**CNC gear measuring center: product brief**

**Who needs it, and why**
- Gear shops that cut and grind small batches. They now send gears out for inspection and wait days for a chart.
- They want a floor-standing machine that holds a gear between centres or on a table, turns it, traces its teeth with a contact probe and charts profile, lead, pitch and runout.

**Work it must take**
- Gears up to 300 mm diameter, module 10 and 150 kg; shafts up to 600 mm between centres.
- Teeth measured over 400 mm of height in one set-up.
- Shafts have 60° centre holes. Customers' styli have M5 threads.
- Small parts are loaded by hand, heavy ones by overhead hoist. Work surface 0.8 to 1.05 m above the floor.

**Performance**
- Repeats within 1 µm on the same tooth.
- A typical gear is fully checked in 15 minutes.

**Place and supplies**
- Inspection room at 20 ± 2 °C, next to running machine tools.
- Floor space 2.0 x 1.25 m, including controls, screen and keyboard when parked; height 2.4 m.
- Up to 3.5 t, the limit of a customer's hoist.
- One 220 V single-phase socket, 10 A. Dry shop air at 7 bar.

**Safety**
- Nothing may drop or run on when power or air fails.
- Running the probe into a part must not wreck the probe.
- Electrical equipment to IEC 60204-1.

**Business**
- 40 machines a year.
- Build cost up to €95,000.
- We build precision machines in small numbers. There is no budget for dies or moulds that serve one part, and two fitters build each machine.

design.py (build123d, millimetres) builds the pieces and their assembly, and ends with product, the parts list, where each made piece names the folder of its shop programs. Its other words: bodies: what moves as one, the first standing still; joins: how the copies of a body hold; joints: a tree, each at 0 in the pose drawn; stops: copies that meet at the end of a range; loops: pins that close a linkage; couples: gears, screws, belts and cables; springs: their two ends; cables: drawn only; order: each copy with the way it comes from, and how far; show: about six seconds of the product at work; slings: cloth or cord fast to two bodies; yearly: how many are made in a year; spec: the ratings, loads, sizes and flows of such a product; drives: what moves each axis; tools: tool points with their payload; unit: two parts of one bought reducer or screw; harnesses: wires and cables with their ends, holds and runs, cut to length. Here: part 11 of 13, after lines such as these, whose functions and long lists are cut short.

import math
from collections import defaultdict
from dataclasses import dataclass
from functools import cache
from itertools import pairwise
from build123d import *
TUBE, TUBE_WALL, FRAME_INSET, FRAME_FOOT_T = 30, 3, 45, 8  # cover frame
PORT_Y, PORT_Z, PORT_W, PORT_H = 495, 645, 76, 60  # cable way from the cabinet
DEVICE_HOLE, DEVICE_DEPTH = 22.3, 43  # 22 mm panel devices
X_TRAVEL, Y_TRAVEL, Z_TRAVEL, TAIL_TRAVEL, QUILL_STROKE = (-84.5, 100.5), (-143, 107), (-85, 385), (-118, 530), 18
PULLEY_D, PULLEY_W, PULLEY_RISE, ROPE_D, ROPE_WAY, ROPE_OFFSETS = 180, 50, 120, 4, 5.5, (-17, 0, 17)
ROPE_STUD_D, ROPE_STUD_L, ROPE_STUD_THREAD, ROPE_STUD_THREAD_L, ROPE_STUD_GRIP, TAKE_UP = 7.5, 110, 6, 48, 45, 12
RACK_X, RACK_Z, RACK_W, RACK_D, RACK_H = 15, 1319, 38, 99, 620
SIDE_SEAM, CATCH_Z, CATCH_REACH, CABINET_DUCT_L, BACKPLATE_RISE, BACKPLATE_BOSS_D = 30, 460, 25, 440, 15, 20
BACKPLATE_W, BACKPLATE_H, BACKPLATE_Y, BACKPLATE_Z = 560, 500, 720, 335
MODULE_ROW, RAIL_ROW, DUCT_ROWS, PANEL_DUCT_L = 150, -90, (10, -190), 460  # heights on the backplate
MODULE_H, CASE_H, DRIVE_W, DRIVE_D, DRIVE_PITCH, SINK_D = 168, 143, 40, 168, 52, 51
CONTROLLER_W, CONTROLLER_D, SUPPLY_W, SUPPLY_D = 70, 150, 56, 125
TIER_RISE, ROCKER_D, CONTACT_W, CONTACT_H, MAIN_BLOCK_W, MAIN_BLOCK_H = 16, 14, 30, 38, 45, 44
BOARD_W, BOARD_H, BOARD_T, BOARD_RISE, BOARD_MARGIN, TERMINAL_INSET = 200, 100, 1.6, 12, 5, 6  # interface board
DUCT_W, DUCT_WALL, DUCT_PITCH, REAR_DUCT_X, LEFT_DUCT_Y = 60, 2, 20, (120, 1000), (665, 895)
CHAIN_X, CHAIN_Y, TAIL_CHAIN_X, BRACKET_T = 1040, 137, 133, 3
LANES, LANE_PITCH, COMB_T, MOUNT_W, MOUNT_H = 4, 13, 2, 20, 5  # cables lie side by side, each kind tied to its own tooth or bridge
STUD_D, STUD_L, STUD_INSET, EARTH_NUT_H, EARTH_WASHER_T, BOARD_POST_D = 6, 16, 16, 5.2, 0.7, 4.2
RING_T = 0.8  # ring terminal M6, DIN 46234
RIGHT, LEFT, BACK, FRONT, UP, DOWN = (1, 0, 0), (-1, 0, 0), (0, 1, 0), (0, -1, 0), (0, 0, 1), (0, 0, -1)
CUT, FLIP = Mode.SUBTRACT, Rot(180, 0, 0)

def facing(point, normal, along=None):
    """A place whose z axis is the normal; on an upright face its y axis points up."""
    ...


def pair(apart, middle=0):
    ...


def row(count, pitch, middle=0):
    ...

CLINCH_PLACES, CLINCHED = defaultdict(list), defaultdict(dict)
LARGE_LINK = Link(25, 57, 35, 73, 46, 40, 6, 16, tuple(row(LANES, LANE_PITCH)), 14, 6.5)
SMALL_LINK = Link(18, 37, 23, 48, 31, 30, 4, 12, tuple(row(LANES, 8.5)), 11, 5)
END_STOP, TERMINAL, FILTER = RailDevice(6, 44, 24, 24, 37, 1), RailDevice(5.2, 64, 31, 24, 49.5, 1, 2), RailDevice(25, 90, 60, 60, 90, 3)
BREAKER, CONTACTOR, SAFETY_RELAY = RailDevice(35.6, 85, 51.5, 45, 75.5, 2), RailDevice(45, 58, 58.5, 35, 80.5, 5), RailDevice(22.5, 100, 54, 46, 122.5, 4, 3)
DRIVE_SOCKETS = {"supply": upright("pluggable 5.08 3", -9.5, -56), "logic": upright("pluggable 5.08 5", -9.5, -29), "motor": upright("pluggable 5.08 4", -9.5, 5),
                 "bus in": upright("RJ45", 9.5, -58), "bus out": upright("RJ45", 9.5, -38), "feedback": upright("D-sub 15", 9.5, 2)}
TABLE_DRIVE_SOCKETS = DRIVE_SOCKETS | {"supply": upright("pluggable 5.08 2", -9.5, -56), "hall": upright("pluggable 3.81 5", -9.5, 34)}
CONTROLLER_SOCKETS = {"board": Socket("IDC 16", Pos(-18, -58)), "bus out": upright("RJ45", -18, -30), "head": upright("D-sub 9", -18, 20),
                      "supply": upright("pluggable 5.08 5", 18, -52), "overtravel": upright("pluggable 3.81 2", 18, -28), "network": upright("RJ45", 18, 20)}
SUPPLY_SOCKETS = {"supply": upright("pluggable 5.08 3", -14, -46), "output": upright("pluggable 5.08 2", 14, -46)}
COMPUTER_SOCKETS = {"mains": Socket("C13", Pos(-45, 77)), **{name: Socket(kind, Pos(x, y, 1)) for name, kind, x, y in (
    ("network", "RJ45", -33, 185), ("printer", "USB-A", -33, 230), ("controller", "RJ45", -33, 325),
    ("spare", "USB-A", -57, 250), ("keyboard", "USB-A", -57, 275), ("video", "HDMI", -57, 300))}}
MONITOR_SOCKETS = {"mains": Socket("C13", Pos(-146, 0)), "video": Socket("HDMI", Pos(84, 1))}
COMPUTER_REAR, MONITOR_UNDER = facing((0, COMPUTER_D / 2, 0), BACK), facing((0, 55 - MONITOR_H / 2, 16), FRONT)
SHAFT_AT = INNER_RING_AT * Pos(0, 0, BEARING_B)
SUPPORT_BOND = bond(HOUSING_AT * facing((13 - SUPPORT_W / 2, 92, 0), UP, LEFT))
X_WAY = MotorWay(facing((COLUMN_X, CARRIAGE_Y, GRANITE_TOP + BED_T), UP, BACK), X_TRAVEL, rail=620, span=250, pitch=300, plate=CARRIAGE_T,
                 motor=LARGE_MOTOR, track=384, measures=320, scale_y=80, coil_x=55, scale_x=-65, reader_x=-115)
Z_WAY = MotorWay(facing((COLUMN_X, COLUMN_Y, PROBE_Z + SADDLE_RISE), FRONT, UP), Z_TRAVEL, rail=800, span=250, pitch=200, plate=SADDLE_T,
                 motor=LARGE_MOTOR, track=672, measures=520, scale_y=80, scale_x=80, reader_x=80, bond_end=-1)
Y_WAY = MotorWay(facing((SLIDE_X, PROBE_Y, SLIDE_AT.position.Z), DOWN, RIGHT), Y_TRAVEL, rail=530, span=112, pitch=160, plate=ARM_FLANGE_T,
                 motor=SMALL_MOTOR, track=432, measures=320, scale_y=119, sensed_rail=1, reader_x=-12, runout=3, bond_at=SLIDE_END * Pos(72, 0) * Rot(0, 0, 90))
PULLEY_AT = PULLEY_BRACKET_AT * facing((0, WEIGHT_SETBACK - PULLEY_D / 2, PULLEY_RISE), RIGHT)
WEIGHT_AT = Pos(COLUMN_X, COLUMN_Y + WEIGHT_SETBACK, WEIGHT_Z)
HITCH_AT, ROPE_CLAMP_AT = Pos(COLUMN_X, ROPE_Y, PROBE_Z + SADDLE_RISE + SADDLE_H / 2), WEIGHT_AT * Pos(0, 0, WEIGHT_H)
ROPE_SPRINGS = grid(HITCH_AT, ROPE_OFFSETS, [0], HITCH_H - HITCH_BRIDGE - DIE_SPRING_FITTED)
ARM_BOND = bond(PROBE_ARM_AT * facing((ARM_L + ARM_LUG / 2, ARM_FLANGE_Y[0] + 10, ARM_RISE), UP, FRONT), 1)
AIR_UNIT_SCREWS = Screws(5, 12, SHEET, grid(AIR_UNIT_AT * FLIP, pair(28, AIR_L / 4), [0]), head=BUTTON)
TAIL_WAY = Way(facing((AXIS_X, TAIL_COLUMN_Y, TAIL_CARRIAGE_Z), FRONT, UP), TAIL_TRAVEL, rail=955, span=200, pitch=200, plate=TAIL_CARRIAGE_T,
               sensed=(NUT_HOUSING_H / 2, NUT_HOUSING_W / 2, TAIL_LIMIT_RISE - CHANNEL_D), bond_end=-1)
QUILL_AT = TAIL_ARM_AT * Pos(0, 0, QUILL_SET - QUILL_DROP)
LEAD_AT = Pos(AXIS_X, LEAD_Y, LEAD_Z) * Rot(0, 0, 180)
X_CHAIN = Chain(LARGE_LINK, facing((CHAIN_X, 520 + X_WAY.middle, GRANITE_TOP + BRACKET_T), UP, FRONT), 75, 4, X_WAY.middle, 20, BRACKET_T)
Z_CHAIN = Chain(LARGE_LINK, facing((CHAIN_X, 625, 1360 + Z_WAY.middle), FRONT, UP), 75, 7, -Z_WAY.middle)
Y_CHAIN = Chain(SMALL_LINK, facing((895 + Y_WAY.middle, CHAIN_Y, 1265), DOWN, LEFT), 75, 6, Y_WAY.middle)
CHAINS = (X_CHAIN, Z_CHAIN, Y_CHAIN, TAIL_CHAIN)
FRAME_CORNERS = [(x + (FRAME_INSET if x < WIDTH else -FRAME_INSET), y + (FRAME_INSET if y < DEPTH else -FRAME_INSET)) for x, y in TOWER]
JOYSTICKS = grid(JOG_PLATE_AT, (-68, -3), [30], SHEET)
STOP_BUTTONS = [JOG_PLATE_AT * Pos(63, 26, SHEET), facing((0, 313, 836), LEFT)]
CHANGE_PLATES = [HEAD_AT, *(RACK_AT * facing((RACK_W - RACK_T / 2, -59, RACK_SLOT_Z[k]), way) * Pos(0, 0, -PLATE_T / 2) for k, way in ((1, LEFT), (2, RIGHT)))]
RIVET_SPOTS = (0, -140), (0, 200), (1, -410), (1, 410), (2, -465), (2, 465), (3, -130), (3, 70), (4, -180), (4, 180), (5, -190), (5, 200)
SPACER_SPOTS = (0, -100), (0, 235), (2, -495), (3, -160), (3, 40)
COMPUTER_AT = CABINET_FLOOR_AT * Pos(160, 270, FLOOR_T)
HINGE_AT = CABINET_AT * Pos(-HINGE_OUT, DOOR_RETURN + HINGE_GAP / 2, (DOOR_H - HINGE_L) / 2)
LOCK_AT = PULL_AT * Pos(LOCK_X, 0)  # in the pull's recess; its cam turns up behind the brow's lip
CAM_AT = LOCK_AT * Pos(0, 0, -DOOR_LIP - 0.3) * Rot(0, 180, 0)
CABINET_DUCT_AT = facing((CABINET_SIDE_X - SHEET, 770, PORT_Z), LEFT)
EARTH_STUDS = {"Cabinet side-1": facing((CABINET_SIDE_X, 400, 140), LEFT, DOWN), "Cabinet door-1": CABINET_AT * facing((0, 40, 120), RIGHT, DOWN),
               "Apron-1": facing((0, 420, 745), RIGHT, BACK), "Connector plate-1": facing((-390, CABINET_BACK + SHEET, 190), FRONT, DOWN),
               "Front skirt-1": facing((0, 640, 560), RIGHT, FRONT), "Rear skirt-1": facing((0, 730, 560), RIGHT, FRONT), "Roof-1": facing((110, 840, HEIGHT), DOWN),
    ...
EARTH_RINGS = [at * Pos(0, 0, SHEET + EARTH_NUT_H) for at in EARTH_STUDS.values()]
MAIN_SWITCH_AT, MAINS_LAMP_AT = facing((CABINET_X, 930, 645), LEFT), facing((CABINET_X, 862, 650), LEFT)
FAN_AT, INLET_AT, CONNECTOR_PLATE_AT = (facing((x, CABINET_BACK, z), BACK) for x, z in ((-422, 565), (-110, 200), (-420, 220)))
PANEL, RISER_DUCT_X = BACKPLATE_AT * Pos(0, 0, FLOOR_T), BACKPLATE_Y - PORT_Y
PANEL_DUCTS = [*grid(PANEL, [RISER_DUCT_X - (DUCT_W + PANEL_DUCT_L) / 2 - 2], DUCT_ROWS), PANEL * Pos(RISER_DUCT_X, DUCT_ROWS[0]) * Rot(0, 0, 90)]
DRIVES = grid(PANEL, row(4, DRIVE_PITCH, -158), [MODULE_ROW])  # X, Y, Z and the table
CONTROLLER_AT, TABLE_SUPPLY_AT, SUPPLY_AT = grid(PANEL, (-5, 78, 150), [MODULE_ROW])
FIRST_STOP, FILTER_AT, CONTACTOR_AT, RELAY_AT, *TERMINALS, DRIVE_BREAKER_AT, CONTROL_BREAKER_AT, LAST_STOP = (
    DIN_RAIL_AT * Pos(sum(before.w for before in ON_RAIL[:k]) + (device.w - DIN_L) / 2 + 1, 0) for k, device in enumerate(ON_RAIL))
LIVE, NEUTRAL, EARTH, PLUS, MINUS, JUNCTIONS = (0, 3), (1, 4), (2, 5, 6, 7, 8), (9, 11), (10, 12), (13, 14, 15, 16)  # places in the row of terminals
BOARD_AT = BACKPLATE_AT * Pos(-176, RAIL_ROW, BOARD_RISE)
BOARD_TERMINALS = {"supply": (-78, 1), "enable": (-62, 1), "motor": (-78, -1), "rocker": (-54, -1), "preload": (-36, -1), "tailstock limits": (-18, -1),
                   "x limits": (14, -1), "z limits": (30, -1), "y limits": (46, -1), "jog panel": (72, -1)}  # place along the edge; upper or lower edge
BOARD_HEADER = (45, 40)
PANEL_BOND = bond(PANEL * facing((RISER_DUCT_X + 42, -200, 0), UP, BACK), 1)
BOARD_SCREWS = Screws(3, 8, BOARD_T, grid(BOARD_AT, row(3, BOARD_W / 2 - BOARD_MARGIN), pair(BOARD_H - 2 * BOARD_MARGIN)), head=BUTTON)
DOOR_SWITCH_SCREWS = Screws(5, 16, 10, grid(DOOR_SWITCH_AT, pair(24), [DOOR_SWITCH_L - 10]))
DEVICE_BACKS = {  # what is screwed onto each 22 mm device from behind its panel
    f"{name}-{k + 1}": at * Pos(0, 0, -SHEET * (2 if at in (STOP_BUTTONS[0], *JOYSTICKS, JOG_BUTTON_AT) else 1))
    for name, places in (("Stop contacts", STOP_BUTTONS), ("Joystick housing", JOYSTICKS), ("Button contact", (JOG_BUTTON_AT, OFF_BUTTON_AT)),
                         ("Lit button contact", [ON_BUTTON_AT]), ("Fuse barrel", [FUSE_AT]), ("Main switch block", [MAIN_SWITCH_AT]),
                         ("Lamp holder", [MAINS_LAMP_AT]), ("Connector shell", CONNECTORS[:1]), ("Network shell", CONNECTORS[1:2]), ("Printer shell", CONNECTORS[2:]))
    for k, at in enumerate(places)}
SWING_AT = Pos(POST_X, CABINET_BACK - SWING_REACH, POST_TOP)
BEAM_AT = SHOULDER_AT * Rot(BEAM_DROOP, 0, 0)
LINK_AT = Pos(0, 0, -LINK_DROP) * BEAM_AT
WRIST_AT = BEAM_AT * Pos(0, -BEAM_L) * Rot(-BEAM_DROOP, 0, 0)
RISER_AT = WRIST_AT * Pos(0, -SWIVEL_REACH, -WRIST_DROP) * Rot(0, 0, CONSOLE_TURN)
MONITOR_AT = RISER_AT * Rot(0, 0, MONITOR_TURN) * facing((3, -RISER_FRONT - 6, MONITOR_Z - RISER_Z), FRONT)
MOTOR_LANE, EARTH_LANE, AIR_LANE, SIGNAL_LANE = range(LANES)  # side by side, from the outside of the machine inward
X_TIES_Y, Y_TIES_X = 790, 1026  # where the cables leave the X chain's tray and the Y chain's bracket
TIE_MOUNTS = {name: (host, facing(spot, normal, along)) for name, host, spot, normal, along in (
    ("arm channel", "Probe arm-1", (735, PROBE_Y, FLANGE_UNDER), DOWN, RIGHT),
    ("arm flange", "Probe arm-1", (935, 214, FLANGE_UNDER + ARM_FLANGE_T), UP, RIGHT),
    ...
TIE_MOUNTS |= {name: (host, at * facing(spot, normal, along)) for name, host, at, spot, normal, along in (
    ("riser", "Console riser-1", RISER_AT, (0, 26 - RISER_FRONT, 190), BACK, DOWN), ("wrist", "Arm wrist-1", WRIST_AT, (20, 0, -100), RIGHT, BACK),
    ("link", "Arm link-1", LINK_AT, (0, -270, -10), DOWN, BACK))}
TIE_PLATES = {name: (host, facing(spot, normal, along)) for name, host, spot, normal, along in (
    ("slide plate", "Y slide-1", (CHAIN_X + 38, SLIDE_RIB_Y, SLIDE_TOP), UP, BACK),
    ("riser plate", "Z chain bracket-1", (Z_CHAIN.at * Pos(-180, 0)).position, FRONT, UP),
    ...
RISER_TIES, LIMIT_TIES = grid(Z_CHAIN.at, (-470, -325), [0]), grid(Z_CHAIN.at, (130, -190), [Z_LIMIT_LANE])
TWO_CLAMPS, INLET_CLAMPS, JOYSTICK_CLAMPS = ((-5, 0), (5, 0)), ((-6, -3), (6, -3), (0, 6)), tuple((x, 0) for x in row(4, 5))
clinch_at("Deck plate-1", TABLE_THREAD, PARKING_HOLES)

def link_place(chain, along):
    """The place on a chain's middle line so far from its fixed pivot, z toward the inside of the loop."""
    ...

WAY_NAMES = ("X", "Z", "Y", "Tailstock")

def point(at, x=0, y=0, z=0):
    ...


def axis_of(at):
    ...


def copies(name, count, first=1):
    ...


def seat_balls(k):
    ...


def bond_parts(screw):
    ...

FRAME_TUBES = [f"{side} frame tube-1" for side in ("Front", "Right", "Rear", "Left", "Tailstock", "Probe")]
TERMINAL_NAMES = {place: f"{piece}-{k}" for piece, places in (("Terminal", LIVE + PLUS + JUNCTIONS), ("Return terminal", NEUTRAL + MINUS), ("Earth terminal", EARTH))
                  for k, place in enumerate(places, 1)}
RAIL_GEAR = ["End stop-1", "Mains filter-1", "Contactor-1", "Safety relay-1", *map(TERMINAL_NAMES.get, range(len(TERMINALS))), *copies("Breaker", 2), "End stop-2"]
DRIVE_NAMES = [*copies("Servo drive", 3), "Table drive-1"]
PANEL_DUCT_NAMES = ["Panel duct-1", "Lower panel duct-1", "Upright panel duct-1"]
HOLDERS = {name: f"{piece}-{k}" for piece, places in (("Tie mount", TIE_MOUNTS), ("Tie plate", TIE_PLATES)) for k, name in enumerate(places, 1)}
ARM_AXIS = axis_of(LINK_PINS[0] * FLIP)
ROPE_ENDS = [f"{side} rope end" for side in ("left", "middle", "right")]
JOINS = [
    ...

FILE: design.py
    ["Free support inner ring-1", "Lead screw-1", "press"], ["Coupling-1", "Lead screw-1", "clamp"], ["Coupling-1", "Gear motor shaft-1", "clamp"],
    ["Head magnet-1", "Scanning head-1", "glue"], ["Keeper disc-1", "Head magnet-1", "magnet"],
    *([f"Keeper disc-{k}", f"Change plate-{k}", "glue"] for k in range(1, 4)),
    *([f"Frame foot-{k + 1}", f"Frame post-{k + 1}", "weld"] for k in range(6)),
    *([tube, f"Frame post-{(k + end) % 6 + 1}", "weld"] for k, tube in enumerate(FRAME_TUBES) for end in (0, 1)),
    *([f"Panel boss-{k + 1}", FRAME_TUBES[1 + k // 2], "weld"] for k in range(4)),
    *([f"Roof spacer-{k + 1}", FRAME_TUBES[side], "weld"] for k, (side, _) in enumerate(SPACER_SPOTS)),
    *([f"Rivet nut-{k + 1}", FRAME_TUBES[side], "crimp"] for k, (side, _) in enumerate(RIVET_SPOTS)),  # the collar that folds out under the wall is left off
    *([name, "Probe wall-1", "weld"] for name in copies("X bellows guide", 2) + copies("X bellows end", 2)),
    *([name, "Tailstock wall-1", "weld"] for name in copies("Tailstock bellows guide", 2) + copies("Tailstock bellows end", 2)),
    ["Deck plate-1", "Apron-1", "weld"], ["Jog pocket-1", "Apron-1", "weld"], ["Jog pocket-1", "Deck plate-1", "weld"],
    ["Probe fascia-1", "Roof-1", "weld"], ["Tailstock fascia-1", "Roof-1", "weld"],
    ["Deck mat-1", "Deck plate-1", "glue"], ["Mat strip-1", "Probe wall-1", "glue"], ["Cabinet mat-1", "Cabinet lid-1", "glue"],
    ["Lid hook-1", "Cabinet lid-1", "weld"], *([name, "Cabinet lid-1", "press"] for name in copies("Lid stud", 2)),
    ["Door seal-1", "Cabinet brow-1", "glue"], ["Spare port cap-1", "Cabinet shell-1", "snap"],
    ["Hour meter-1", "Front skirt-1", "snap"], ["Drive switch-1", "Apron-1", "snap"], ["Tailstock rocker-1", "Tailstock cover-1", "snap"],
    ["Door pull-1", "Cabinet door-1", "snap"], *([name, "Mounting rail-1", "snap"] for name in RAIL_GEAR),
    *([name, "Cabinet shell-1", "weld"] for name in ("Cabinet side-1", "Cabinet floor-1", "Cabinet brow-1", "Cabinet top-1", "Hinge fixed leaf-1")),
    *([name, "Cabinet side-1", "weld"] for name in ("Cabinet floor-1", "Cabinet brow-1", "Cabinet top-1", "Catch bracket-1", *copies("Backplate boss", 4))),
    *([name, host, "press"] for host, nuts in CLINCHED.items() for name in nuts),
    *([name, host, "press"] for name, host in zip(copies("Earth stud", len(EARTH_STUDS)), EARTH_STUDS)),
    *([name, "Backplate-1", "press"] for name in copies("Board standoff", 6)),
    *([name, f"Change plate-{k}", "press"] for k in range(1, 4) for name in seat_balls(k)),
    ["Port frame-1", "Cabinet side-1", "snap"], ["Port frame-2", "Apron-1", "snap"], *([name, "Console post-1", "snap"] for name in copies("Snap bushing", 2)),
    *([name, "Cabinet floor-1", "weld"] for name in copies("Weld nut", 4)),
    ["Hinge door leaf-1", "Cabinet door-1", "weld"], ["Post cap-1", "Console post-1", "weld"], ["Post nut plate-1", "Console post-1", "weld"],
    *(["Post backing-1", name, "weld"] for name in ("Cabinet shell-1", "Cabinet floor-1")),
    ["Link pin-1", "Arm shoulder-1", "press"], ["Link pin-2", "Arm wrist-1", "press"],
    ["Computer-1", "Cabinet floor-1", "rests"], ["Keyboard-1", "Keyboard tray-1", "rests"],
    ["Key handle-1", "Deck mat-1", "rests"], ["Loop key-1", "Deck mat-1", "rests"],
]


def joint(name, kind, on, moves, at, axis, span=None, **more):
    return {"name": name, "type": kind, "on": on, "moves": moves, "at": point(at), "axis": list(axis), **({"range": list(span)} if span else {}), **more}


JOINTS = [
    joint("c axis", "hinge", "frame", "table", SHAFT_AT, UP),
    # Each range is the axis's whole travel; the controller keeps the head off the work, the centres and the tailstock
    joint("x axis", "slide", "frame", "column", X_WAY.top, BACK, X_TRAVEL),
    joint("z axis", "slide", "column", "saddle", Z_WAY.top, UP, Z_TRAVEL),
    joint("y axis", "slide", "saddle", "probe", Y_WAY.top, RIGHT, Y_TRAVEL),
    joint("counterweight", "slide", "column", "counterweight", WEIGHT_AT, DOWN, Z_TRAVEL),
    joint("pulley", "hinge", "column", "pulley", PULLEY_AT, LEFT),
    # Each rope's pull sets its end, within the spring's working travel
    *(joint(name, "slide", "saddle", name, at, UP, (-3.5, 2), holds_by="load") for name, at in zip(ROPE_ENDS, ROPE_SPRINGS)),
    joint("tailstock", "slide", "frame", "tailstock", TAIL_WAY.top, UP, TAIL_TRAVEL),
    joint("lead screw", "hinge", "frame", "lead screw", LEAD_AT, DOWN),
    joint("quill", "slide", "tailstock", "quill", QUILL_AT, UP, pair(QUILL_STROKE), after={"tailstock": 2 * QUILL_STROKE}),
    joint("upper centre", "hinge", "quill", "upper centre", QUILL_AT, UP),
    *(joint(name, "slide", "frame", name, at, FRONT, (0, RACK_D), loose=True) for name, at in zip(("lower spare set", "upper spare set"), CHANGE_PLATES[1:])),
    joint("cabinet door", "hinge", "frame", "door", HINGE_AT, DOWN, (0, 120), after={"door lock": 90}),
    joint("door lock", "hinge", "door", "door lock", CAM_AT, axis_of(LOCK_AT), (0, 90), holds_by=["Door pull-1", "Door lock-1"]),
    # Swing and swivel end before the console meets the machine, not on stops; the arm's gas spring carries the console, and isn't drawn
    joint("arm swing", "hinge", "frame", "arm shoulder", SWING_AT, DOWN, (-5, 90), holds_by=["Arm bracket-1", "Arm shoulder-1"]),
    joint("arm lift", "hinge", "arm shoulder", "arm beam", BEAM_AT, ARM_AXIS, (0, 70), holds_by=["Arm shoulder-1", "Arm beam-1"]),
    joint("arm link", "hinge", "arm shoulder", "arm link", LINK_AT, ARM_AXIS),
    joint("arm wrist", "hinge", "arm beam", "arm wrist", WRIST_AT, ARM_AXIS),
    joint("console swivel", "hinge", "arm wrist", "console", RISER_AT, DOWN, (-7, 105), holds_by=["Arm wrist-1", "Console riser-1"]),
    *(joint(name, "slide", "frame", name, at, axis_of(at * FLIP), (0, 5)) for name, at in zip(("front stop", "side stop"), STOP_BUTTONS)),
    *(joint(name, "ball", "frame", name, at, axis_of(at), (-18, 18)) for name, at in zip(("left joystick", "right joystick"), JOYSTICKS)),
    joint("main switch", "hinge", "frame", "main switch", MAIN_SWITCH_AT, LEFT, (0, 90)),
]


def lifted(height):
    """A place of the Z axis, with the turn that the ropes give the pulley."""
    return {"z axis": height, "pulley": round(math.degrees(2 * height / PULLEY_D))}


def rope(offset):
    """A counterweight rope from its stud on the saddle over the pulley to its stop on the weight."""
    over = [["column", point(PULLEY_AT * Rot(0, 0, 180 - turn), PULLEY_D / 2, 0, offset), [0, round(math.sin(math.radians(turn)), 3), round(math.cos(math.radians(turn)), 3)]]
            for turn in range(0, 181, 45)]
    ends = point(HITCH_AT, offset, 0, TAKE_UP + ROPE_STUD_L - ROPE_STUD_GRIP + 1), point(ROPE_CLAMP_AT, offset, 0, 1)
    return {"d": ROPE_D, "finish": "steel", "through": [["saddle", ends[0], list(UP)], *over, ["counterweight", ends[1], list(DOWN)]]}


# ---------------------------------------------------------------- Wiring
@dataclass(frozen=True)
class Cable:
    """A bought cable or hose; bend is its least inner radius at rest, in diameters."""
    kind: str
    d: float
    bend: int
    colours: tuple = ()


BROWN, SKY, YELLOW_GREEN, NAVY, NAVY_WHITE = "brown", "light blue", "green-yellow", "dark blue", "blue-white"
DIN_COLOURS, SENSOR_COLOURS = ("white", "brown", "green", "yellow", "grey", "pink", "blue", "red"), ("brown", "black", "blue")

MOTOR_CABLE = Cable("4x0.75 screened chain cable", 6.9, 5, ("black", "brown", "grey", YELLOW_GREEN))
TABLE_CABLE = Cable("3x1.5 screened cable", 7.8, 5, ("black", "brown", "grey"))
SCALE_CABLE = Cable("8x0.14 screened chain cable, twisted pairs", 4.5, 5, DIN_COLOURS)
HALL_CABLE, JOG_CABLE = Cable("5x0.14 screened cable", 4.5, 5, DIN_COLOURS), Cable("7x0.25 screened cable", 5.5, 5, DIN_COLOURS)
SENSOR_CABLE, ARM_CABLE = Cable("3x0.25 chain cable", 4.3, 3, SENSOR_COLOURS), Cable("5x0.25 chain cable", 5.2, 3, ("brown", "white", "blue", "black", "grey"))
SENSOR_LEAD, STILL_CABLE = Cable("3x0.14 cable", 3.5, 3, SENSOR_COLOURS), Cable("3x0.25 cable", 4.3, 3, SENSOR_COLOURS)
SWITCH_CABLE, DOOR_CABLE = Cable("2x0.34 cable", 4.2, 3, ("brown", "blue")), Cable("4x0.34 cable", 4.8, 3, ("brown", "white", "blue", "black"))
TWIN_CABLE, MAINS_CORD = Cable("2x0.75 cable", 5.4, 3, ("brown", "blue")), Cable("3x0.75 cable", 5.7, 3, ("brown", "blue", YELLOW_GREEN))
PATCH_CABLE, USB_CABLE, VIDEO_CABLE = Cable("Cat6 screened patch cable", 4.5, 4), Cable("black USB cable", 3.5, 4), Cable("black HDMI cable", 5, 4)
RIBBON, BRAKE_HOSE, AIR_HOSE, GREASE_TUBE = Cable("ribbon 16-way", 1, 8), Cable("PU hose 4x2.5", 4, 3), Cable("PU hose 6x4", 6, 3), Cable("PA hose 4x2.5", 4, 4)
WIRE_D = {0.14: 1.1, 0.25: 1.3, 0.5: 1.7, 0.75: 2.3, 1.5: 3, 2.5: 3.7}  # by mm2
BEND_MARGIN, RING_RISE, INWARD, PINS = 1.2, 2.6, Vector(-1, 1, 0), range(1, 9)


def unit(way):
    return [round(v, 4) for v in Vector(way).normalized()]


def across(diameters):
    """The thickness of a bundle."""
    return max(sum(sorted(diameters)[-2:]), 1.2 * math.hypot(*diameters) * (len(diameters) > 1))


def under_tie(diameters):
    """The height to which a tie presses a bundle that has no sleeve."""
    return max(diameters) if len(diameters) < 4 else 0.73 * across(diameters)


def lead_in(spot, way, target, radius):
    """The corner at which a cable that leaves a spot along a way turns toward a target."""
    reach = 0
    for _ in range(12):
        turn = math.radians(way.get_angle(target - spot - way * reach))
        reach = (reach + min(radius * math.tan(turn / 2) + 3, 1.5 * radius, 0.6 * (target - spot).length)) / 2
    return [spot + way * reach] * (turn > 0.05)


def rounded(corners, radius):
    """A line with round corners: its length, and points on its bends."""
    ways, spans = [(b - a).normalized() for a, b in pairwise(corners)], [(b - a).length for a, b in pairwise(corners)]
    turns = [0, *(math.radians(u.get_angle(v)) for u, v in pairwise(ways)), 0]
    room = [span / max(math.tan(a / 2) + math.tan(b / 2), 0.001) for span, (a, b) in zip(spans, pairwise(turns))]
    length, spots = sum(spans), []
    for corner, turn, (u, v), fits in zip(corners[1:], turns[1:], pairwise(ways), pairwise(room)):
        if turn > 0.02:
            r, inward, steps = min(radius, *fits), (v - u * u.dot(v)).normalized(), math.ceil(turn / 0.8)
            start = corner - u * r * math.tan(turn / 2)
            spots += [start + u * r * math.sin(a) + inward * r * (1 - math.cos(a)) for a in row(steps, turn / steps, turn / 2)]
            length += r * (turn - 2 * math.tan(turn / 2))
    return length, spots


HARNESSES = []


class Harness:
    """Ends, holds and the runs between them. A run lists ends and holds by name, and the corners between them; its free lengths follow from these."""

    def __init__(self, name, after):
        self.name, self.after, self.ends, self.holds, self.seats, self.legs, self.wires, self.cables, self.strands = name, after, {}, {}, {}, [], [], [], []
        HARNESSES.append(self)

    def end(self, name, on, by, at, **more):
        """The cable leaves the place along z, and the pins stand along x."""
        self.ends[name] = {**({"on": on} if on else {}), "by": by, "at": point(at), "out": axis_of(at), "row": unit(at.x_axis.direction), **more}
        return name

    def terminals(self, name, on, places, by="ferrule", **more):
        middle = sum((at.position for at in places), Vector()) / len(places)
        return self.end(name, on, by, Location(middle, places[0].orientation), pins={str(k): point(at) for k, at in enumerate(places, 1)}, **more)

    def plug(self, name, on, socket, **more):
        at, sockets = SOCKETED[on]
        return self.end(name, on, sockets[socket].kind, at * sockets[socket].at, **more)

    def board(self, name, **more):
        x, edge = BOARD_TERMINALS[name]
        self.ends[name] = {"board": "Interface board-1", "ref": f"J{list(BOARD_TERMINALS).index(name) + 1}", **more}
        self.seats[name] = BOARD_AT * facing((x, edge * (BOARD_H / 2 - TERMINAL_INSET + 4.5), BOARD_T + (5.1 if name in ("supply", "enable", "motor") else 3.5)), (0, edge, 0))
        return name

    def ring(self, host, layer=0, turn=0, **more):
        """One of the ring terminals that lie on an earth stud or under an earth screw."""
        on, face = EARTH_POINTS[host]
        at, name = face * Pos(0, 0, layer * RING_T) * Rot(0, 0, turn), f"{host[:-2].lower()} earth"
        self.ends[name] = {"on": on, "by": f"ring M{STUD_D}", "at": point(at), "out": unit(at.x_axis.direction), "row": axis_of(at), **more}
        return name

    def joint(self, name, by, spot, along, body="frame"):
        self.ends[name] = {"by": by, "at": point(Pos(spot)), "along": unit(along), "body": body}
        return name

    def breakout(self, name, spot, along):
        self.holds[name] = {"at": point(Pos(spot)), "along": unit(along)}
        return name

    def tie(self, name, on, at, **more):
        self.holds[name], self.seats[name] = {"tie": on, "along": unit(at.x_axis.direction), **more}, at
        return name

    def mount(self, name, aside=0, **more):
        return self.tie(name, HOLDERS[name], TIE_MOUNTS[name][1] * Pos(0, aside, MOUNT_H), **more)

    def hidden_mount(self, name, aside=0):
        return self.mount(name, aside, after=HOLDERS[name])

    def plate(self, name, lane):
        return self.tie(f"{name} {lane + 1}", HOLDERS[name], TIE_PLATES[name][1] * Pos(0, LARGE_LINK.lanes[lane], MOUNT_H))

    def riser(self, lane):
        """The ties under the Z chain, from above."""
        return [self.plate("riser plate", lane), *(self.tie(f"riser {k}", "Z chain bracket-1", RISER_TIES[k - 1] * Pos(0, LARGE_LINK.lanes[lane])) for k in (2, 1))]

    def chain(self, chain, lane):
        """Lays a lane of a drag chain, and gives the ties on the combs at its moving and its fixed end."""
        axis, link = WAY_NAMES[CHAINS.index(chain)], chain.link
        ties = [self.tie(f"{axis} chain {end}", f"{axis} chain comb-{k}", at * Pos(-link.tie, at.y_axis.direction.dot(INWARD) * link.lanes[lane], link.comb_h))
                for k, end, at in zip((2, 1), ("moving", "fixed"), chain.combs[::-1])]
        aside = self.seats[ties[1]].position - (chain.combs[0] * Pos(-link.tie, 0, link.comb_h)).position
        loop = [(chain.at * link_place(chain, along)).position + aside for along in row(9, -chain.length / 8, chain.length / 2)]
        self.legs.append((ties[0], loop, ties[1], {"chain": True, "length": round(chain.length + link.bracket + 2 * link.tie)}))
        return ties

    def run(self, *via, duct=None, **more):
        stops = [k for k, stop in enumerate(via) if isinstance(stop, str)]
        self.legs += [(via[a], [Vector(spot) for spot in via[a + 1:b]], via[b], {**({"in": duct} if duct else {}), **more}) for a, b in pairwise(stops)]

    def dress(self, *via, **more):
        self.run(*via, dressed=True, **more)

    def wire(self, net, start, end, mm2, colour, amps=None):
        self.wires.append([net, start, end, f"{mm2} mm2 {colour}", *([amps] if amps else [])])
        self.strands.append((start.rpartition(".")[0], end.rpartition(".")[0], WIRE_D[mm2], 2))

    def pairs(self, nets, start, end, mm2, colours, amps):
        """Wires between the like pins of two ends."""
        for pin, (net, colour) in enumerate(zip(nets, colours), 1):
            self.wire(net, f"{start}.{pin}", f"{end}.{pin}", mm2, colour, amps * (net != "PE"))

    def cable(self, cable, start, end, nets=(), amps=0, first=PINS, second=PINS):
        """First and second are the pins of the cores at the two ends, if not 1, 2, 3 and so on."""
        cores = [[net, str(a), str(b), colour, amps * (net != "PE")] for net, a, b, colour in zip(nets, first, second, cable.colours)]
        self.cables.append({"kind": cable.kind, **({} if cable is RIBBON else {"d": cable.d}), "from": start, "to": end,
                            **({"cores": cores} if cores else {"amps": amps} if amps else {})})
        self.strands.append((start, end, cable.d, cable.bend))

    def way(self, start, end, before=None):
        """The legs from one end to another."""
        for k, (a, _, b, _) in enumerate(self.legs):
            if k != before and start in (a, b):
                onward = a if start == b else b
                rest = [] if onward == end else self.way(onward, end, k)
                if rest is not None:
                    return [k, *rest]
        return None

    def leaves(self, name, target=None):
        """Where the free length starts at an end or a hold, and its way from there toward a target."""
        entry = self.holds.get(name) or self.ends[name]
        if "board" in entry:
            entry = {"by": "ferrule", "at": point(self.seats[name]), "out": axis_of(self.seats[name])}
        spot, way = Vector(entry["at"]), Vector(entry.get("out") or entry["along"])
        if "along" in entry:
            return spot, way * (-1 if target is not None and way.dot(target - spot) < 0 else 1)
        if entry["by"].startswith("ring"):
            spot += Vector(entry["row"]) * RING_RISE
        return spot + Vector(entry.get("exit", (0, 0, 0))) * 3 + way * STANDS_OUT.get(entry["by"].split()[0], 0), Vector(entry.get("exit", way))

    def laid(self):
        """Each leg with all its corners, its thickness and the radius of its bends. Cables that run free side by side are tied into a bundle."""
        bundles = defaultdict(list)
        for start, end, d, bend in self.strands:
            for k in self.way(start, end):
                bundles[k].append((d, d * bend))
        thick = [across([d for d, _ in bundles[k]]) for k in range(len(self.legs))]
        tied = [thick[k] if more.get("cover", "ties") != "ties" else under_tie([d for d, _ in bundles[k]]) for k, (*_, more) in enumerate(self.legs)]
        for name, hold in self.holds.items():
            if "tie" in hold:
                hold["at"] = point(self.seats[name], z=max(d for d, (a, _, b, _) in zip(tied, self.legs) if name in (a, b)) / 2)
        for k, (a, corners, b, more) in enumerate(self.legs):
            radius = BEND_MARGIN * max(bend for _, bend in bundles[k]) + thick[k] / 2
            second, last_but_one = (corners or [self.leaves(b)[0]])[0], (corners or [self.leaves(a)[0]])[-1]
            (first, out), (last, back) = self.leaves(a, second), self.leaves(b, last_but_one)
            head = [first, *lead_in(first, out, second, radius), *corners]
            line = [first, *corners, last] if "chain" in more else [*head, *lead_in(last, back, head[-1], radius), last]
            yield a, line, b, more or ({"cover": "ties"} if len(bundles[k]) > 1 else {}), thick[k], radius

    def entry(self):
        runs = []
        for a, corners, b, more, _, radius in self.laid():
            length, spots = rounded(corners, radius)
            free = [] if "dressed" in more or "in" in more else [more.get("length") or round(length, 1)]
            spots = spots if free and "chain" not in more else corners[1:-1]
            runs.append({"via": [a, *free, *([round(v, 1) for v in spot] for spot in spots), b], **{word: more[word] for word in more if word != "length"}})
        return {"name": self.name, "after": self.after, "ends": self.ends, "holds": self.holds, "runs": runs, "wires": self.wires, "cables": self.cables}


STANDS_OUT = {"ferrule": 5, "ring": 11, "spade": 12, "M8": 30, "M12": 40, "D-sub": 34, "RJ45": 22, "IDC": 2.7, "pluggable": 10, "USB-A": 24, "HDMI": 30, "C13": 44,
              "Micro-Fit": 8, "Mega-Fit": 14}
SOCKETED = {**{name: (at * Pos(0, 0, DRIVE_D), sockets) for name, at, sockets in zip(DRIVE_NAMES, DRIVES, (*3 * [DRIVE_SOCKETS], TABLE_DRIVE_SOCKETS))},
            "Motion controller-1": (CONTROLLER_AT * Pos(0, 0, CONTROLLER_D), CONTROLLER_SOCKETS),
            "Table supply-1": (TABLE_SUPPLY_AT * Pos(0, 0, SUPPLY_D), SUPPLY_SOCKETS), "Power supply-1": (SUPPLY_AT * Pos(0, 0, SUPPLY_D), SUPPLY_SOCKETS),
            "Computer-1": (COMPUTER_AT * COMPUTER_REAR, COMPUTER_SOCKETS), "Monitor-1": (MONITOR_AT * MONITOR_UNDER, MONITOR_SOCKETS)}
EARTH_POINTS = {**{host: (f"Earth stud-{k}", at) for k, (host, at) in enumerate(zip(EARTH_STUDS, EARTH_RINGS), 1)},
                **{host: (bond_parts(screw)[0], screw.mouths[0] * Pos(0, 0, EARTH_WASHER_T)) for host, screw in (
                    ("Backplate-1", PANEL_BOND), ("Spindle support-1", SUPPORT_BOND), ("Tailstock column-1", TAIL_WAY.bond), ("X bed-1", X_WAY.bond),
                    ("Measuring column-1", Z_WAY.bond), ("Y slide-1", Y_WAY.bond), ("Probe arm-1", ARM_BOND))}}
# The backplate and the deck are wired on the bench, the cabinet before it is set beside the machine, and the axes before any cover is on. The tails of the
# machine's cables wait in the granite's groove, are drawn out through the apron's port, and are landed when the cabinet stands beside it.
ON_BENCH, IN_CABINET, IN_MACHINE, IN_DECK = BOARD_SCREWS.names[0], DOOR_SWITCH_SCREWS.names[0], "Pressure switch-1", "Drive switch-1"
IN_SKIRT, UNDER_ROOF, LANDED, CODED = "@Front skirt-1 with nuts", AIR_UNIT_SCREWS.names[0], {"after": "@cabinet"}, {"keyed": "coding pins"}
(UPPER, LOWER, UPRIGHT), OTHER_FACE = range(3), Pos(0, 0, -BRACKET_T) * FLIP
MAINS_COLOURS, DIRECT_COLOURS = (BROWN, SKY, YELLOW_GREEN), (NAVY, NAVY_WHITE)
CONTROL_MAINS, DRIVE_MAINS, DIRECT = ("L control", "N control", "PE"), ("L drives", "N drives", "PE"), ("VIN", "GND")
LANE_X = [CHAIN_X - lane for lane in LARGE_LINK.lanes]
LANE_Y = [CHAIN_Y + lane for lane in SMALL_LINK.lanes]
X_STRAND_Z, Z_STRAND_Y, Y_STRAND_Z = (point(chain.carrier, z=-chain.link.h / 2)[k] for chain, k in ((X_CHAIN, 2), (Z_CHAIN, 1), (Y_CHAIN, 2)))


def on_panel(x, y, z):
    return tuple(point(PANEL, x, y, z))


def mouths(at, device, side, tier=0):
    """Where the wires enter a device on the rail, from the left."""
    return [at * mouth for mouth in device.mouths(1 - 2 * side, tier)]


def row_of_terminals(loom, name, first, number, side, tier=0, **more):
    return loom.terminals(name, TERMINAL_NAMES[first + number // 2], [mouths(at, TERMINAL, side, tier)[0] for at in TERMINALS[first:first + number]], **more)


def relay_terminals(loom, name, side, tier, poles=slice(None), **more):
    return loom.terminals(name, "Safety relay-1", mouths(RELAY_AT, SAFETY_RELAY, side, tier)[poles], **more)


def seen_on_panel(loom, name):
    return tuple((PANEL.inverse() * Pos(loom.leaves(name)[0])).position)


def tap(loom, name, lane):
    """The duct that serves an end on the backplate, and the corners from a lane of that duct out through the nearest slot."""
    x, y, z = seen_on_panel(loom, name)
    slot = min(row(PANEL_DUCT_L // DUCT_PITCH, DUCT_PITCH, (PANEL.inverse() * PANEL_DUCTS[0]).position.X), key=lambda middle: abs(middle - x))
    duct = LOWER if y < RAIL_ROW else UPPER
    start = slot, DUCT_ROWS[duct] + lane[0], lane[1]
    if y > DUCT_ROWS[UPPER]:  # down the front of a module, over the wires of the plugs under it
        front, under = z + 14 + (y - MODULE_ROW + CASE_H / 2 - 12) / 3, DUCT_ROWS[UPPER] + DUCT_W / 2 + 22 - lane[0] / 2
        return duct, [start, (slot, under, lane[1]), (x, under, front), (x, y, front)]
    side = math.copysign(1, y - DUCT_ROWS[duct])
    wall, height = DUCT_ROWS[duct] + side * DUCT_W / 2, min(max(z, 18), 47)
    return duct, [start, (slot, wall + side * (5 if z > 50 else -4), height)]


def panel_loom(loom, lane):
    """Joins all ends of a harness by a trunk in one lane of the ducts, with a branch to each."""
    branches = defaultdict(list)
    for name in list(loom.ends):
        duct, corners = tap(loom, name, lane)
        branches[duct, round(corners[0][0])].append([*(on_panel(*corner) for corner in corners), name])
    nearest = []
    for duct, y in enumerate(DUCT_ROWS):
        slots = sorted(slot for side, slot in branches if side == duct)
        if len(branches[duct, slots[0]]) == 1:
            branches[duct, slots[1]] += branches.pop((duct, slots[0]))
            slots = slots[1:]
        forks = [loom.breakout(f"{('upper', 'lower')[duct]} {k}", on_panel(slot + 14, y + lane[0], lane[1]), FRONT) for k, slot in enumerate(slots, 1)]
        loom.run(*forks, duct=PANEL_DUCT_NAMES[duct])
        for fork, slot in zip(forks, slots):
            for branch in branches[duct, slot]:
                loom.dress(fork, *branch)
        nearest.append(forks[-1])
    loom.run(nearest[0], *(on_panel(RISER_DUCT_X - 12 + lane[0] / 2, y + lane[0], lane[1]) for y in DUCT_ROWS), nearest[1], duct=PANEL_DUCT_NAMES[UPRIGHT])


def down_riser(port, duct, lane):
    """From a lane of the port down the upright duct, to a lane of a level one."""
    x, middle, z = on_panel(RISER_DUCT_X, DUCT_ROWS[duct] + lane[0], lane[1])
    y = min(max(port[0], middle - 21), middle + 21)
    return [(x, y, port[1]), (x, y, z)]


def through_port(loom, way, port, duct, lane, sunk=30, cover="sleeve"):
    """A cover guards the cable from its last hold in the machine into the upright duct. Gives the cover's end, and the corner into the level duct."""
    top, foot = down_riser(port, duct, lane)
    end = loom.breakout("cover end", (*top[:2], PANEL_DUCTS[UPRIGHT].position.Z + PANEL_DUCT_L / 2 - sunk), DOWN)
    loom.run(*way, top, end, cover=cover, **({"duct": PANEL_DUCT_NAMES[UPRIGHT]} if sunk > PANEL_DUCT_L / 2 else {"dressed": True}))
    return end, foot


def turn_off(loom, name, duct, lane):
    """The corner at which a cable leaves its lane, straight for an end."""
    return on_panel(seen_on_panel(loom, name)[0], DUCT_ROWS[duct] + lane[0], lane[1])


def over_module(loom, name, lane, rise, reach):
    """From a lane of the wall duct out through a slot, over the top of a module and round into its plug."""
    x, y, z = loom.leaves(name)[0]
    slot = min(row(CABINET_DUCT_L // DUCT_PITCH, DUCT_PITCH, CABINET_DUCT_AT.position.Y), key=lambda middle: abs(middle - y))
    top, wall = BACKPLATE_Z + MODULE_ROW + CASE_H / 2 + rise, PORT_Z - DUCT_W / 2
    knee = lane[0] + (CABINET_DUCT_AT.position.X - 46 - lane[0]) * (lane[1] - top) / (lane[1] - wall)
    return [(lane[0], slot, lane[1]), (knee, slot, top), (x - reach, y, top), (x - reach, y, z), name]


def behind(name, *spots):
    """Terminals on the back of a panel device."""
    return [DEVICE_BACKS[name] * Pos(x, y, -DEVICE_DEPTH) * FLIP for x, y in spots]


def on_post(z):
    """On the frame's post beside the port."""
    return facing((FRAME_INSET + TUBE / 2, FRAME_CORNERS[4][1], z), RIGHT, UP)


def across_slide(loom, lane):
    """From the Y chain's fixed end along its bracket, and round to the tie plate on the slide; the bend stays short of the frame's front post."""
    return [loom.mount(f"y bracket {lane // 2 + 1}", pair(6)[1 - lane % 2]), (Y_TIES_X + (50 if lane == MOTOR_LANE else 36), LANE_Y[lane],
                                                                              Y_STRAND_Z + 2 * Y_CHAIN.radius + 2), loom.plate("slide plate", lane)]


def down_column(loom, lane):
    """From the Z chain's fixed end down its bracket, and round into the X chain."""
    return [*loom.riser(lane), (LANE_X[lane], 618, X_STRAND_Z)]


def along_tray(loom, lane):
    """From the X chain's fixed end to the tie plate at the end of its tray."""
    plate = loom.plate("chain plate", lane)
    loom.run("X chain fixed", (LANE_X[lane], 680, X_STRAND_Z - 2 * X_CHAIN.radius - 2), plate, duct="X chain tray-1", **({} if lane == EARTH_LANE else {"cover": "ties"}))
    return plate


def mains_panel():
    """Breaker 1, filter and contactor feed the drives and the table supply; breaker 2 feeds the mains terminals. Two wires in a clamp share a twin ferrule."""
    loom = Harness("Panel mains", ON_BENCH)
    for name, on, at, device, side, poles in (
            ("drive breaker", "Breaker-1", DRIVE_BREAKER_AT, BREAKER, LOWER, 2), ("control breaker", "Breaker-2", CONTROL_BREAKER_AT, BREAKER, LOWER, 2),
            ("filter in", "Mains filter-1", FILTER_AT, FILTER, LOWER, 3), ("filter out", "Mains filter-1", FILTER_AT, FILTER, UPPER, 2),
            ("contactor in", "Contactor-1", CONTACTOR_AT, CONTACTOR, UPPER, 2), ("contactor out", "Contactor-1", CONTACTOR_AT, CONTACTOR, LOWER, 2)):
        loom.terminals(name, on, mouths(at, device, side)[:poles])
    loom.pairs(("L fused", "N fused"), "drive breaker", "filter in", 1.5, MAINS_COLOURS, 4)
    loom.pairs(("L filtered", "N filtered"), "filter out", "contactor in", 1.5, MAINS_COLOURS, 4)
    fed = [loom.plug(f"{name} mains", on, "supply", **CODED) for name, on in zip(("48 V", "Z", "Y", "X"), ("Table supply-1", *DRIVE_NAMES[2::-1]))]
    for amps, (start, end) in zip((4, 3, 2, 1), pairwise(["contactor out", *fed])):
        loom.pairs(DRIVE_MAINS[:2], start, end, 1.5, MAINS_COLOURS, amps)
    for tier, ends in enumerate((fed[:2], fed[2:])):
        earths = row_of_terminals(loom, f"drive earths {tier + 1}", EARTH[3], 2, UPPER, tier)
        for pin, end in enumerate(ends, 1):
            loom.wire("PE", f"{earths}.{pin}", f"{end}.3", 1.5, YELLOW_GREEN)
    feed = row_of_terminals(loom, "mains terminals", LIVE[0], 3, LOWER, 1)
    loom.pairs(CONTROL_MAINS[:2], "control breaker", feed, 1.5, MAINS_COLOURS, 4.5)
    loom.wire("PE", f"{feed}.3", "filter in.3", 1.5, YELLOW_GREEN)
    loom.pairs(CONTROL_MAINS, row_of_terminals(loom, "supply terminals", LIVE[0], 3, UPPER, 1), loom.plug("24 V mains", "Power supply-1", "supply", **CODED),
               1.5, MAINS_COLOURS, 1.8)
    panel_loom(loom, (14, 18))


def control_panel():
    """24 V from the supply's own 10 A limit is wired in 1.5 mm2; thinner wires lie behind the 2 A fuse at the operator's panel or the board's 5 A."""
    loom = Harness("Panel control", ON_BENCH)
    loom.pairs(("+48V", "0V table"), loom.plug("48 V out", "Table supply-1", "output", **CODED), loom.plug("C supply", "Table drive-1", "supply", **CODED),
               1.5, ("violet", "white"), 6.7)
    loom.pairs(DIRECT, loom.plug("24 V out", "Power supply-1", "output", **CODED), row_of_terminals(loom, "24 V feed", PLUS[1], 2, UPPER), 1.5, DIRECT_COLOURS, 6.5)
    feed, supply, enable = row_of_terminals(loom, "24 V board", PLUS[0], 2, LOWER), loom.board("supply"), loom.board("enable")
    loom.wire("VIN", f"{feed}.1", f"{supply}.2", 1.5, NAVY, 3)
    loom.wire("GND", f"{feed}.2", f"{supply}.1", 1.5, NAVY_WHITE, 3)
    logic = [loom.plug(f"{axis} logic", on, "logic", **CODED) for axis, on in zip("CZYX", DRIVE_NAMES[::-1])]
    looped = row_of_terminals(loom, "24 V logic", PLUS[0], 2, UPPER), loom.plug("controller", "Motion controller-1", "supply", **CODED), *logic
    for amps, (start, end) in zip((2.9, 1.6, 1.2, 0.8, 0.4), pairwise(looped)):  # in at a plug's pins 1 and 5, on from 2 and 4
        for net, colour, first, second in zip(DIRECT, DIRECT_COLOURS, (1, 2) if start == looped[0] else (2, 4), (1, 5)):
            loom.wire(net, f"{start}.{first}", f"{end}.{second}", 1.5, colour, amps)
    # The relay's lower tiers: 13, 14, 23, 24 open at once; 37, 38, 47, 48 after 0.5 s; then A1, A2, the reset X1 and the enable X2
    instant, delayed, coil = (relay_terminals(loom, name, LOWER, tier, slice(poles)) for tier, (name, poles) in enumerate(
        (("relay 13-24", 4), ("relay 37-48", 4), ("relay A1-X1", 3))))
    above, below = (loom.terminals(name, "Contactor-1", mouths(CONTACTOR_AT, CONTACTOR, side)[3:]) for side, name in enumerate(("contactor 21, A1", "contactor 22, A2")))
    # The four junction terminals: brakes open, drives on, start, fused 24 V
    junction, fused, minus = (row_of_terminals(loom, name, first, number, LOWER, tier) for name, first, number, tier in (
        ("junctions", JUNCTIONS[0], 4, 1), ("fused 24 V", JUNCTIONS[3], 1, 0), ("0 V relay", MINUS[0], 1, 1)))
    for net, start, end, amps in (
            ("+24F", f"{junction}.4", f"{coil}.1", 0.2), ("+24F", f"{coil}.1", f"{instant}.3", 0.1), ("+24F", f"{fused}.1", f"{delayed}.1", 0.4),
            ("+24F", f"{instant}.3", f"{delayed}.3", 0.1), ("GND", f"{minus}.1", f"{coil}.2", 0.3), ("GND", f"{coil}.2", f"{below}.2", 0.2),
            ("START", f"{junction}.3", f"{above}.1", 0.01), ("RESET", f"{below}.1", f"{coil}.3", 0.01),
            ("DRIVES ON", f"{delayed}.2", f"{junction}.2", 0.02), ("DRIVES ON", f"{delayed}.2", f"{above}.2", 0.2),
            ("BRAKES", f"{instant}.4", f"{junction}.1", 0.1), ("BRAKES", f"{instant}.4", "controller.3", 0.01),
            *(("TORQUE", f"{start}.{4 if start == delayed else 3}", f"{end}.3", 0.1) for start, end in pairwise([delayed, *logic]))):
        loom.wire(net, start, end, 0.5, NAVY_WHITE if net == "GND" else NAVY, amps)
    loom.wire("FUSED", f"{enable}.2", f"{instant}.1", 0.75, NAVY, 2.2)
    loom.wire("+24M", f"{instant}.2", f"{enable}.1", 0.75, NAVY, 2.2)
    loom.pairs(("S41", "S42"), relay_terminals(loom, "relay S41-S42", UPPER, 1, slice(2, 4)), loom.plug("overtravel", "Motion controller-1", "overtravel"), 0.5, 2 * [NAVY], 0.01)
    panel_loom(loom, (-2, 18))

def panel_data():
    """The bus from the controller through the four drives, and the board's ribbon to the controller."""
    for axis, (start, end) in zip("CZYX", pairwise(["Motion controller-1", *DRIVE_NAMES[::-1]])):
        loom = Harness(f"{axis} bus", ON_BENCH)
        ends = loom.plug("out", start, "bus out"), loom.plug("in", end, "bus in")
        loom.run(ends[0], *(on_panel(*seen_on_panel(loom, name)[:2], DRIVE_D + 62) for name in ends), ends[1])
        loom.cable(PATCH_CABLE, *ends)
    loom = Harness("Board ribbon", "Panel duct lid-1")
    loom.ends["header"] = {"board": "Interface board-1", "ref": f"J{len(BOARD_TERMINALS) + 1}", "exit": list(UP)}
    loom.seats["header"] = BOARD_AT * facing((BOARD_HEADER[0], BOARD_HEADER[1] - 5, 15.1), BACK)
    socket = loom.plug("controller", "Motion controller-1", "board", exit=list(DOWN))
    (x, _, z), (far, _, front) = seen_on_panel(loom, "header"), seen_on_panel(loom, socket)
    loom.dress("header", *(on_panel(*spot) for spot in ((x, -30, z), (x, -30, 68), (x, 10, 68), (far, 10, 68), (far, 36, 68), (far, 36, front))), socket)
    loom.cable(RIBBON, "header", socket, amps=0.1)


def mains_feed():
    """From the inlet through the main switch to both breakers; the earth goes straight to its terminal."""
    loom, lane = Harness("Mains feed", IN_CABINET), (18, 48)
    inlet = loom.terminals("inlet", "Connector shell-1", behind("Connector shell-1", *INLET_CLAMPS))
    line, load = (loom.terminals(name, "Main switch block-1", behind("Main switch block-1", *((x, y) for x in pair(MAIN_BLOCK_W / 2))))
                  for name, y in zip(("line", "load"), pair(MAIN_BLOCK_H - 12)))
    first, second = (loom.terminals(name, on, mouths(at, BREAKER, UPPER)) for name, on, at in (
        ("drive breaker", "Breaker-1", DRIVE_BREAKER_AT), ("control breaker", "Breaker-2", CONTROL_BREAKER_AT)))
    earth = row_of_terminals(loom, "earth", EARTH[0], 1, UPPER)
    side, rear, plate = loom.mount("cabinet side low", -3), loom.mount("cabinet rear left", -3), loom.plate("backing plate", 2)
    switch = loom.breakout("switch", (-495, 930, 590), UP)
    forks = [loom.breakout(f"fork {k}", on_panel(tap(loom, name, lane)[1][0][0] - 16, DUCT_ROWS[UPPER] + lane[0], lane[1]), FRONT) for k, name in enumerate((earth, first), 1)]
    loom.dress(inlet, (-420, 955, 160), (-462, 955, 160), (-462, 1012, 250), (-462, 1015.5, 367), rear, cover="sleeve")
    loom.dress(rear, (-552, 1015, 367), (-553, 927, 367), side, (-553, 927, 520), (-495, 930, 555), switch, cover="sleeve")
    for end in (line, load):
        loom.dress(switch, (-495, 930, loom.ends[end]["at"][2]), end)
    loom.dress(rear, (-350, 1014, 367), (-325, 1006, 352), plate, cover="sleeve")
    loom.run(plate, on_panel(-286, DUCT_ROWS[UPPER] + lane[0], lane[1]), forks[0], duct=PANEL_DUCT_NAMES[UPPER], cover="sleeve")
    loom.run(*forks, duct=PANEL_DUCT_NAMES[UPPER])
    for fork, end in ((0, earth), (1, first), (1, second)):
        loom.dress(forks[fork], *(on_panel(*corner) for corner in tap(loom, end, lane)[1]), end)
    loom.pairs(("L in", "N in"), inlet, line, 2.5, MAINS_COLOURS, 10)
    loom.wire("PE", f"{inlet}.3", f"{earth}.1", 2.5, YELLOW_GREEN)
    loom.pairs(("L", "N"), load, first, 2.5, MAINS_COLOURS, 10)
    loom.pairs(("L", "N"), first, second, 2.5, MAINS_COLOURS, 4.5)


def cabinet_leads():
    def into_duct(loom, end, duct, lane):
        return on_panel(-292, DUCT_ROWS[duct] + lane[0], lane[1]), turn_off(loom, end, duct, lane), end

    loom = Harness("Mains lamp", IN_CABINET)
    ends = loom.terminals("lamp", "Lamp holder-1", behind("Lamp holder-1", *TWO_CLAMPS)), row_of_terminals(loom, "terminals", LIVE[0], 2, UPPER)
    loom.dress(ends[0], (-490, 862, 650), (-490, 862, 560), (-555, 936, 480), loom.mount("cabinet side low", 4), (-555, 934, 374), (-550, 1017, 374),
               loom.mount("cabinet rear left", 4), (-350, 1015, 376), (-320, 1007, 365), loom.plate("backing plate", 3))
    loom.run("backing plate 4", *into_duct(loom, ends[1], UPPER, (22, 38)), duct=PANEL_DUCT_NAMES[UPPER])
    loom.cable(TWIN_CABLE, *ends, CONTROL_MAINS[:2], 0.01)

    loom = Harness("Fan", IN_CABINET)
    ends = loom.end("fan", "Filter fan-1", "lead", FAN_AT * Pos(-54, -54, -75) * FLIP), row_of_terminals(loom, "terminals", LIVE[1], 2, UPPER)
    loom.dress(ends[0], (-368, 925, 511), (-368, 925, 440), (-350, 1000, 339), loom.plate("backing plate", 1))
    loom.run("backing plate 2", *into_duct(loom, ends[1], UPPER, (4, 38)), duct=PANEL_DUCT_NAMES[UPPER])
    loom.cable(TWIN_CABLE, *ends, CONTROL_MAINS[:2], 0.2)

    loom = Harness("Computer mains", IN_CABINET)
    ends = loom.plug("computer", "Computer-1", "mains"), row_of_terminals(loom, "terminals", LIVE[1], 3, LOWER)
    loom.run(ends[0], (-360, 944, 120), (-290, 944, 51), loom.mount("cabinet floor rear", 4))
    loom.run("cabinet floor rear", (-160, 944, 51), (-125, 1012, 110), *into_duct(loom, ends[1], LOWER, (-20, 46)), duct=PANEL_DUCT_NAMES[LOWER])
    loom.cable(MAINS_CORD, *ends, CONTROL_MAINS, 2.3)

    loom = Harness("Controller network", IN_CABINET)
    ends = loom.plug("computer", "Computer-1", "controller"), loom.plug("controller", "Motion controller-1", "network")
    _, y, z = loom.leaves(ends[1])[0]
    loom.run(ends[0], (-372, 890, loom.ends[ends[0]]["at"][2]), (-372, 890, 440), (-320, y, z), ends[1])
    loom.cable(PATCH_CABLE, *ends)

    for socket, cable in (("network", PATCH_CABLE), ("printer", USB_CABLE)):
        loom, shell = Harness(f"{socket.capitalize()} socket", IN_CABINET), f"{socket.capitalize()} shell-1"
        ends = loom.plug("computer", "Computer-1", socket), loom.end("socket", shell, COMPUTER_SOCKETS[socket].kind, *behind(shell, (0, 0)))
        loom.run(*ends)
        loom.cable(cable, *ends)
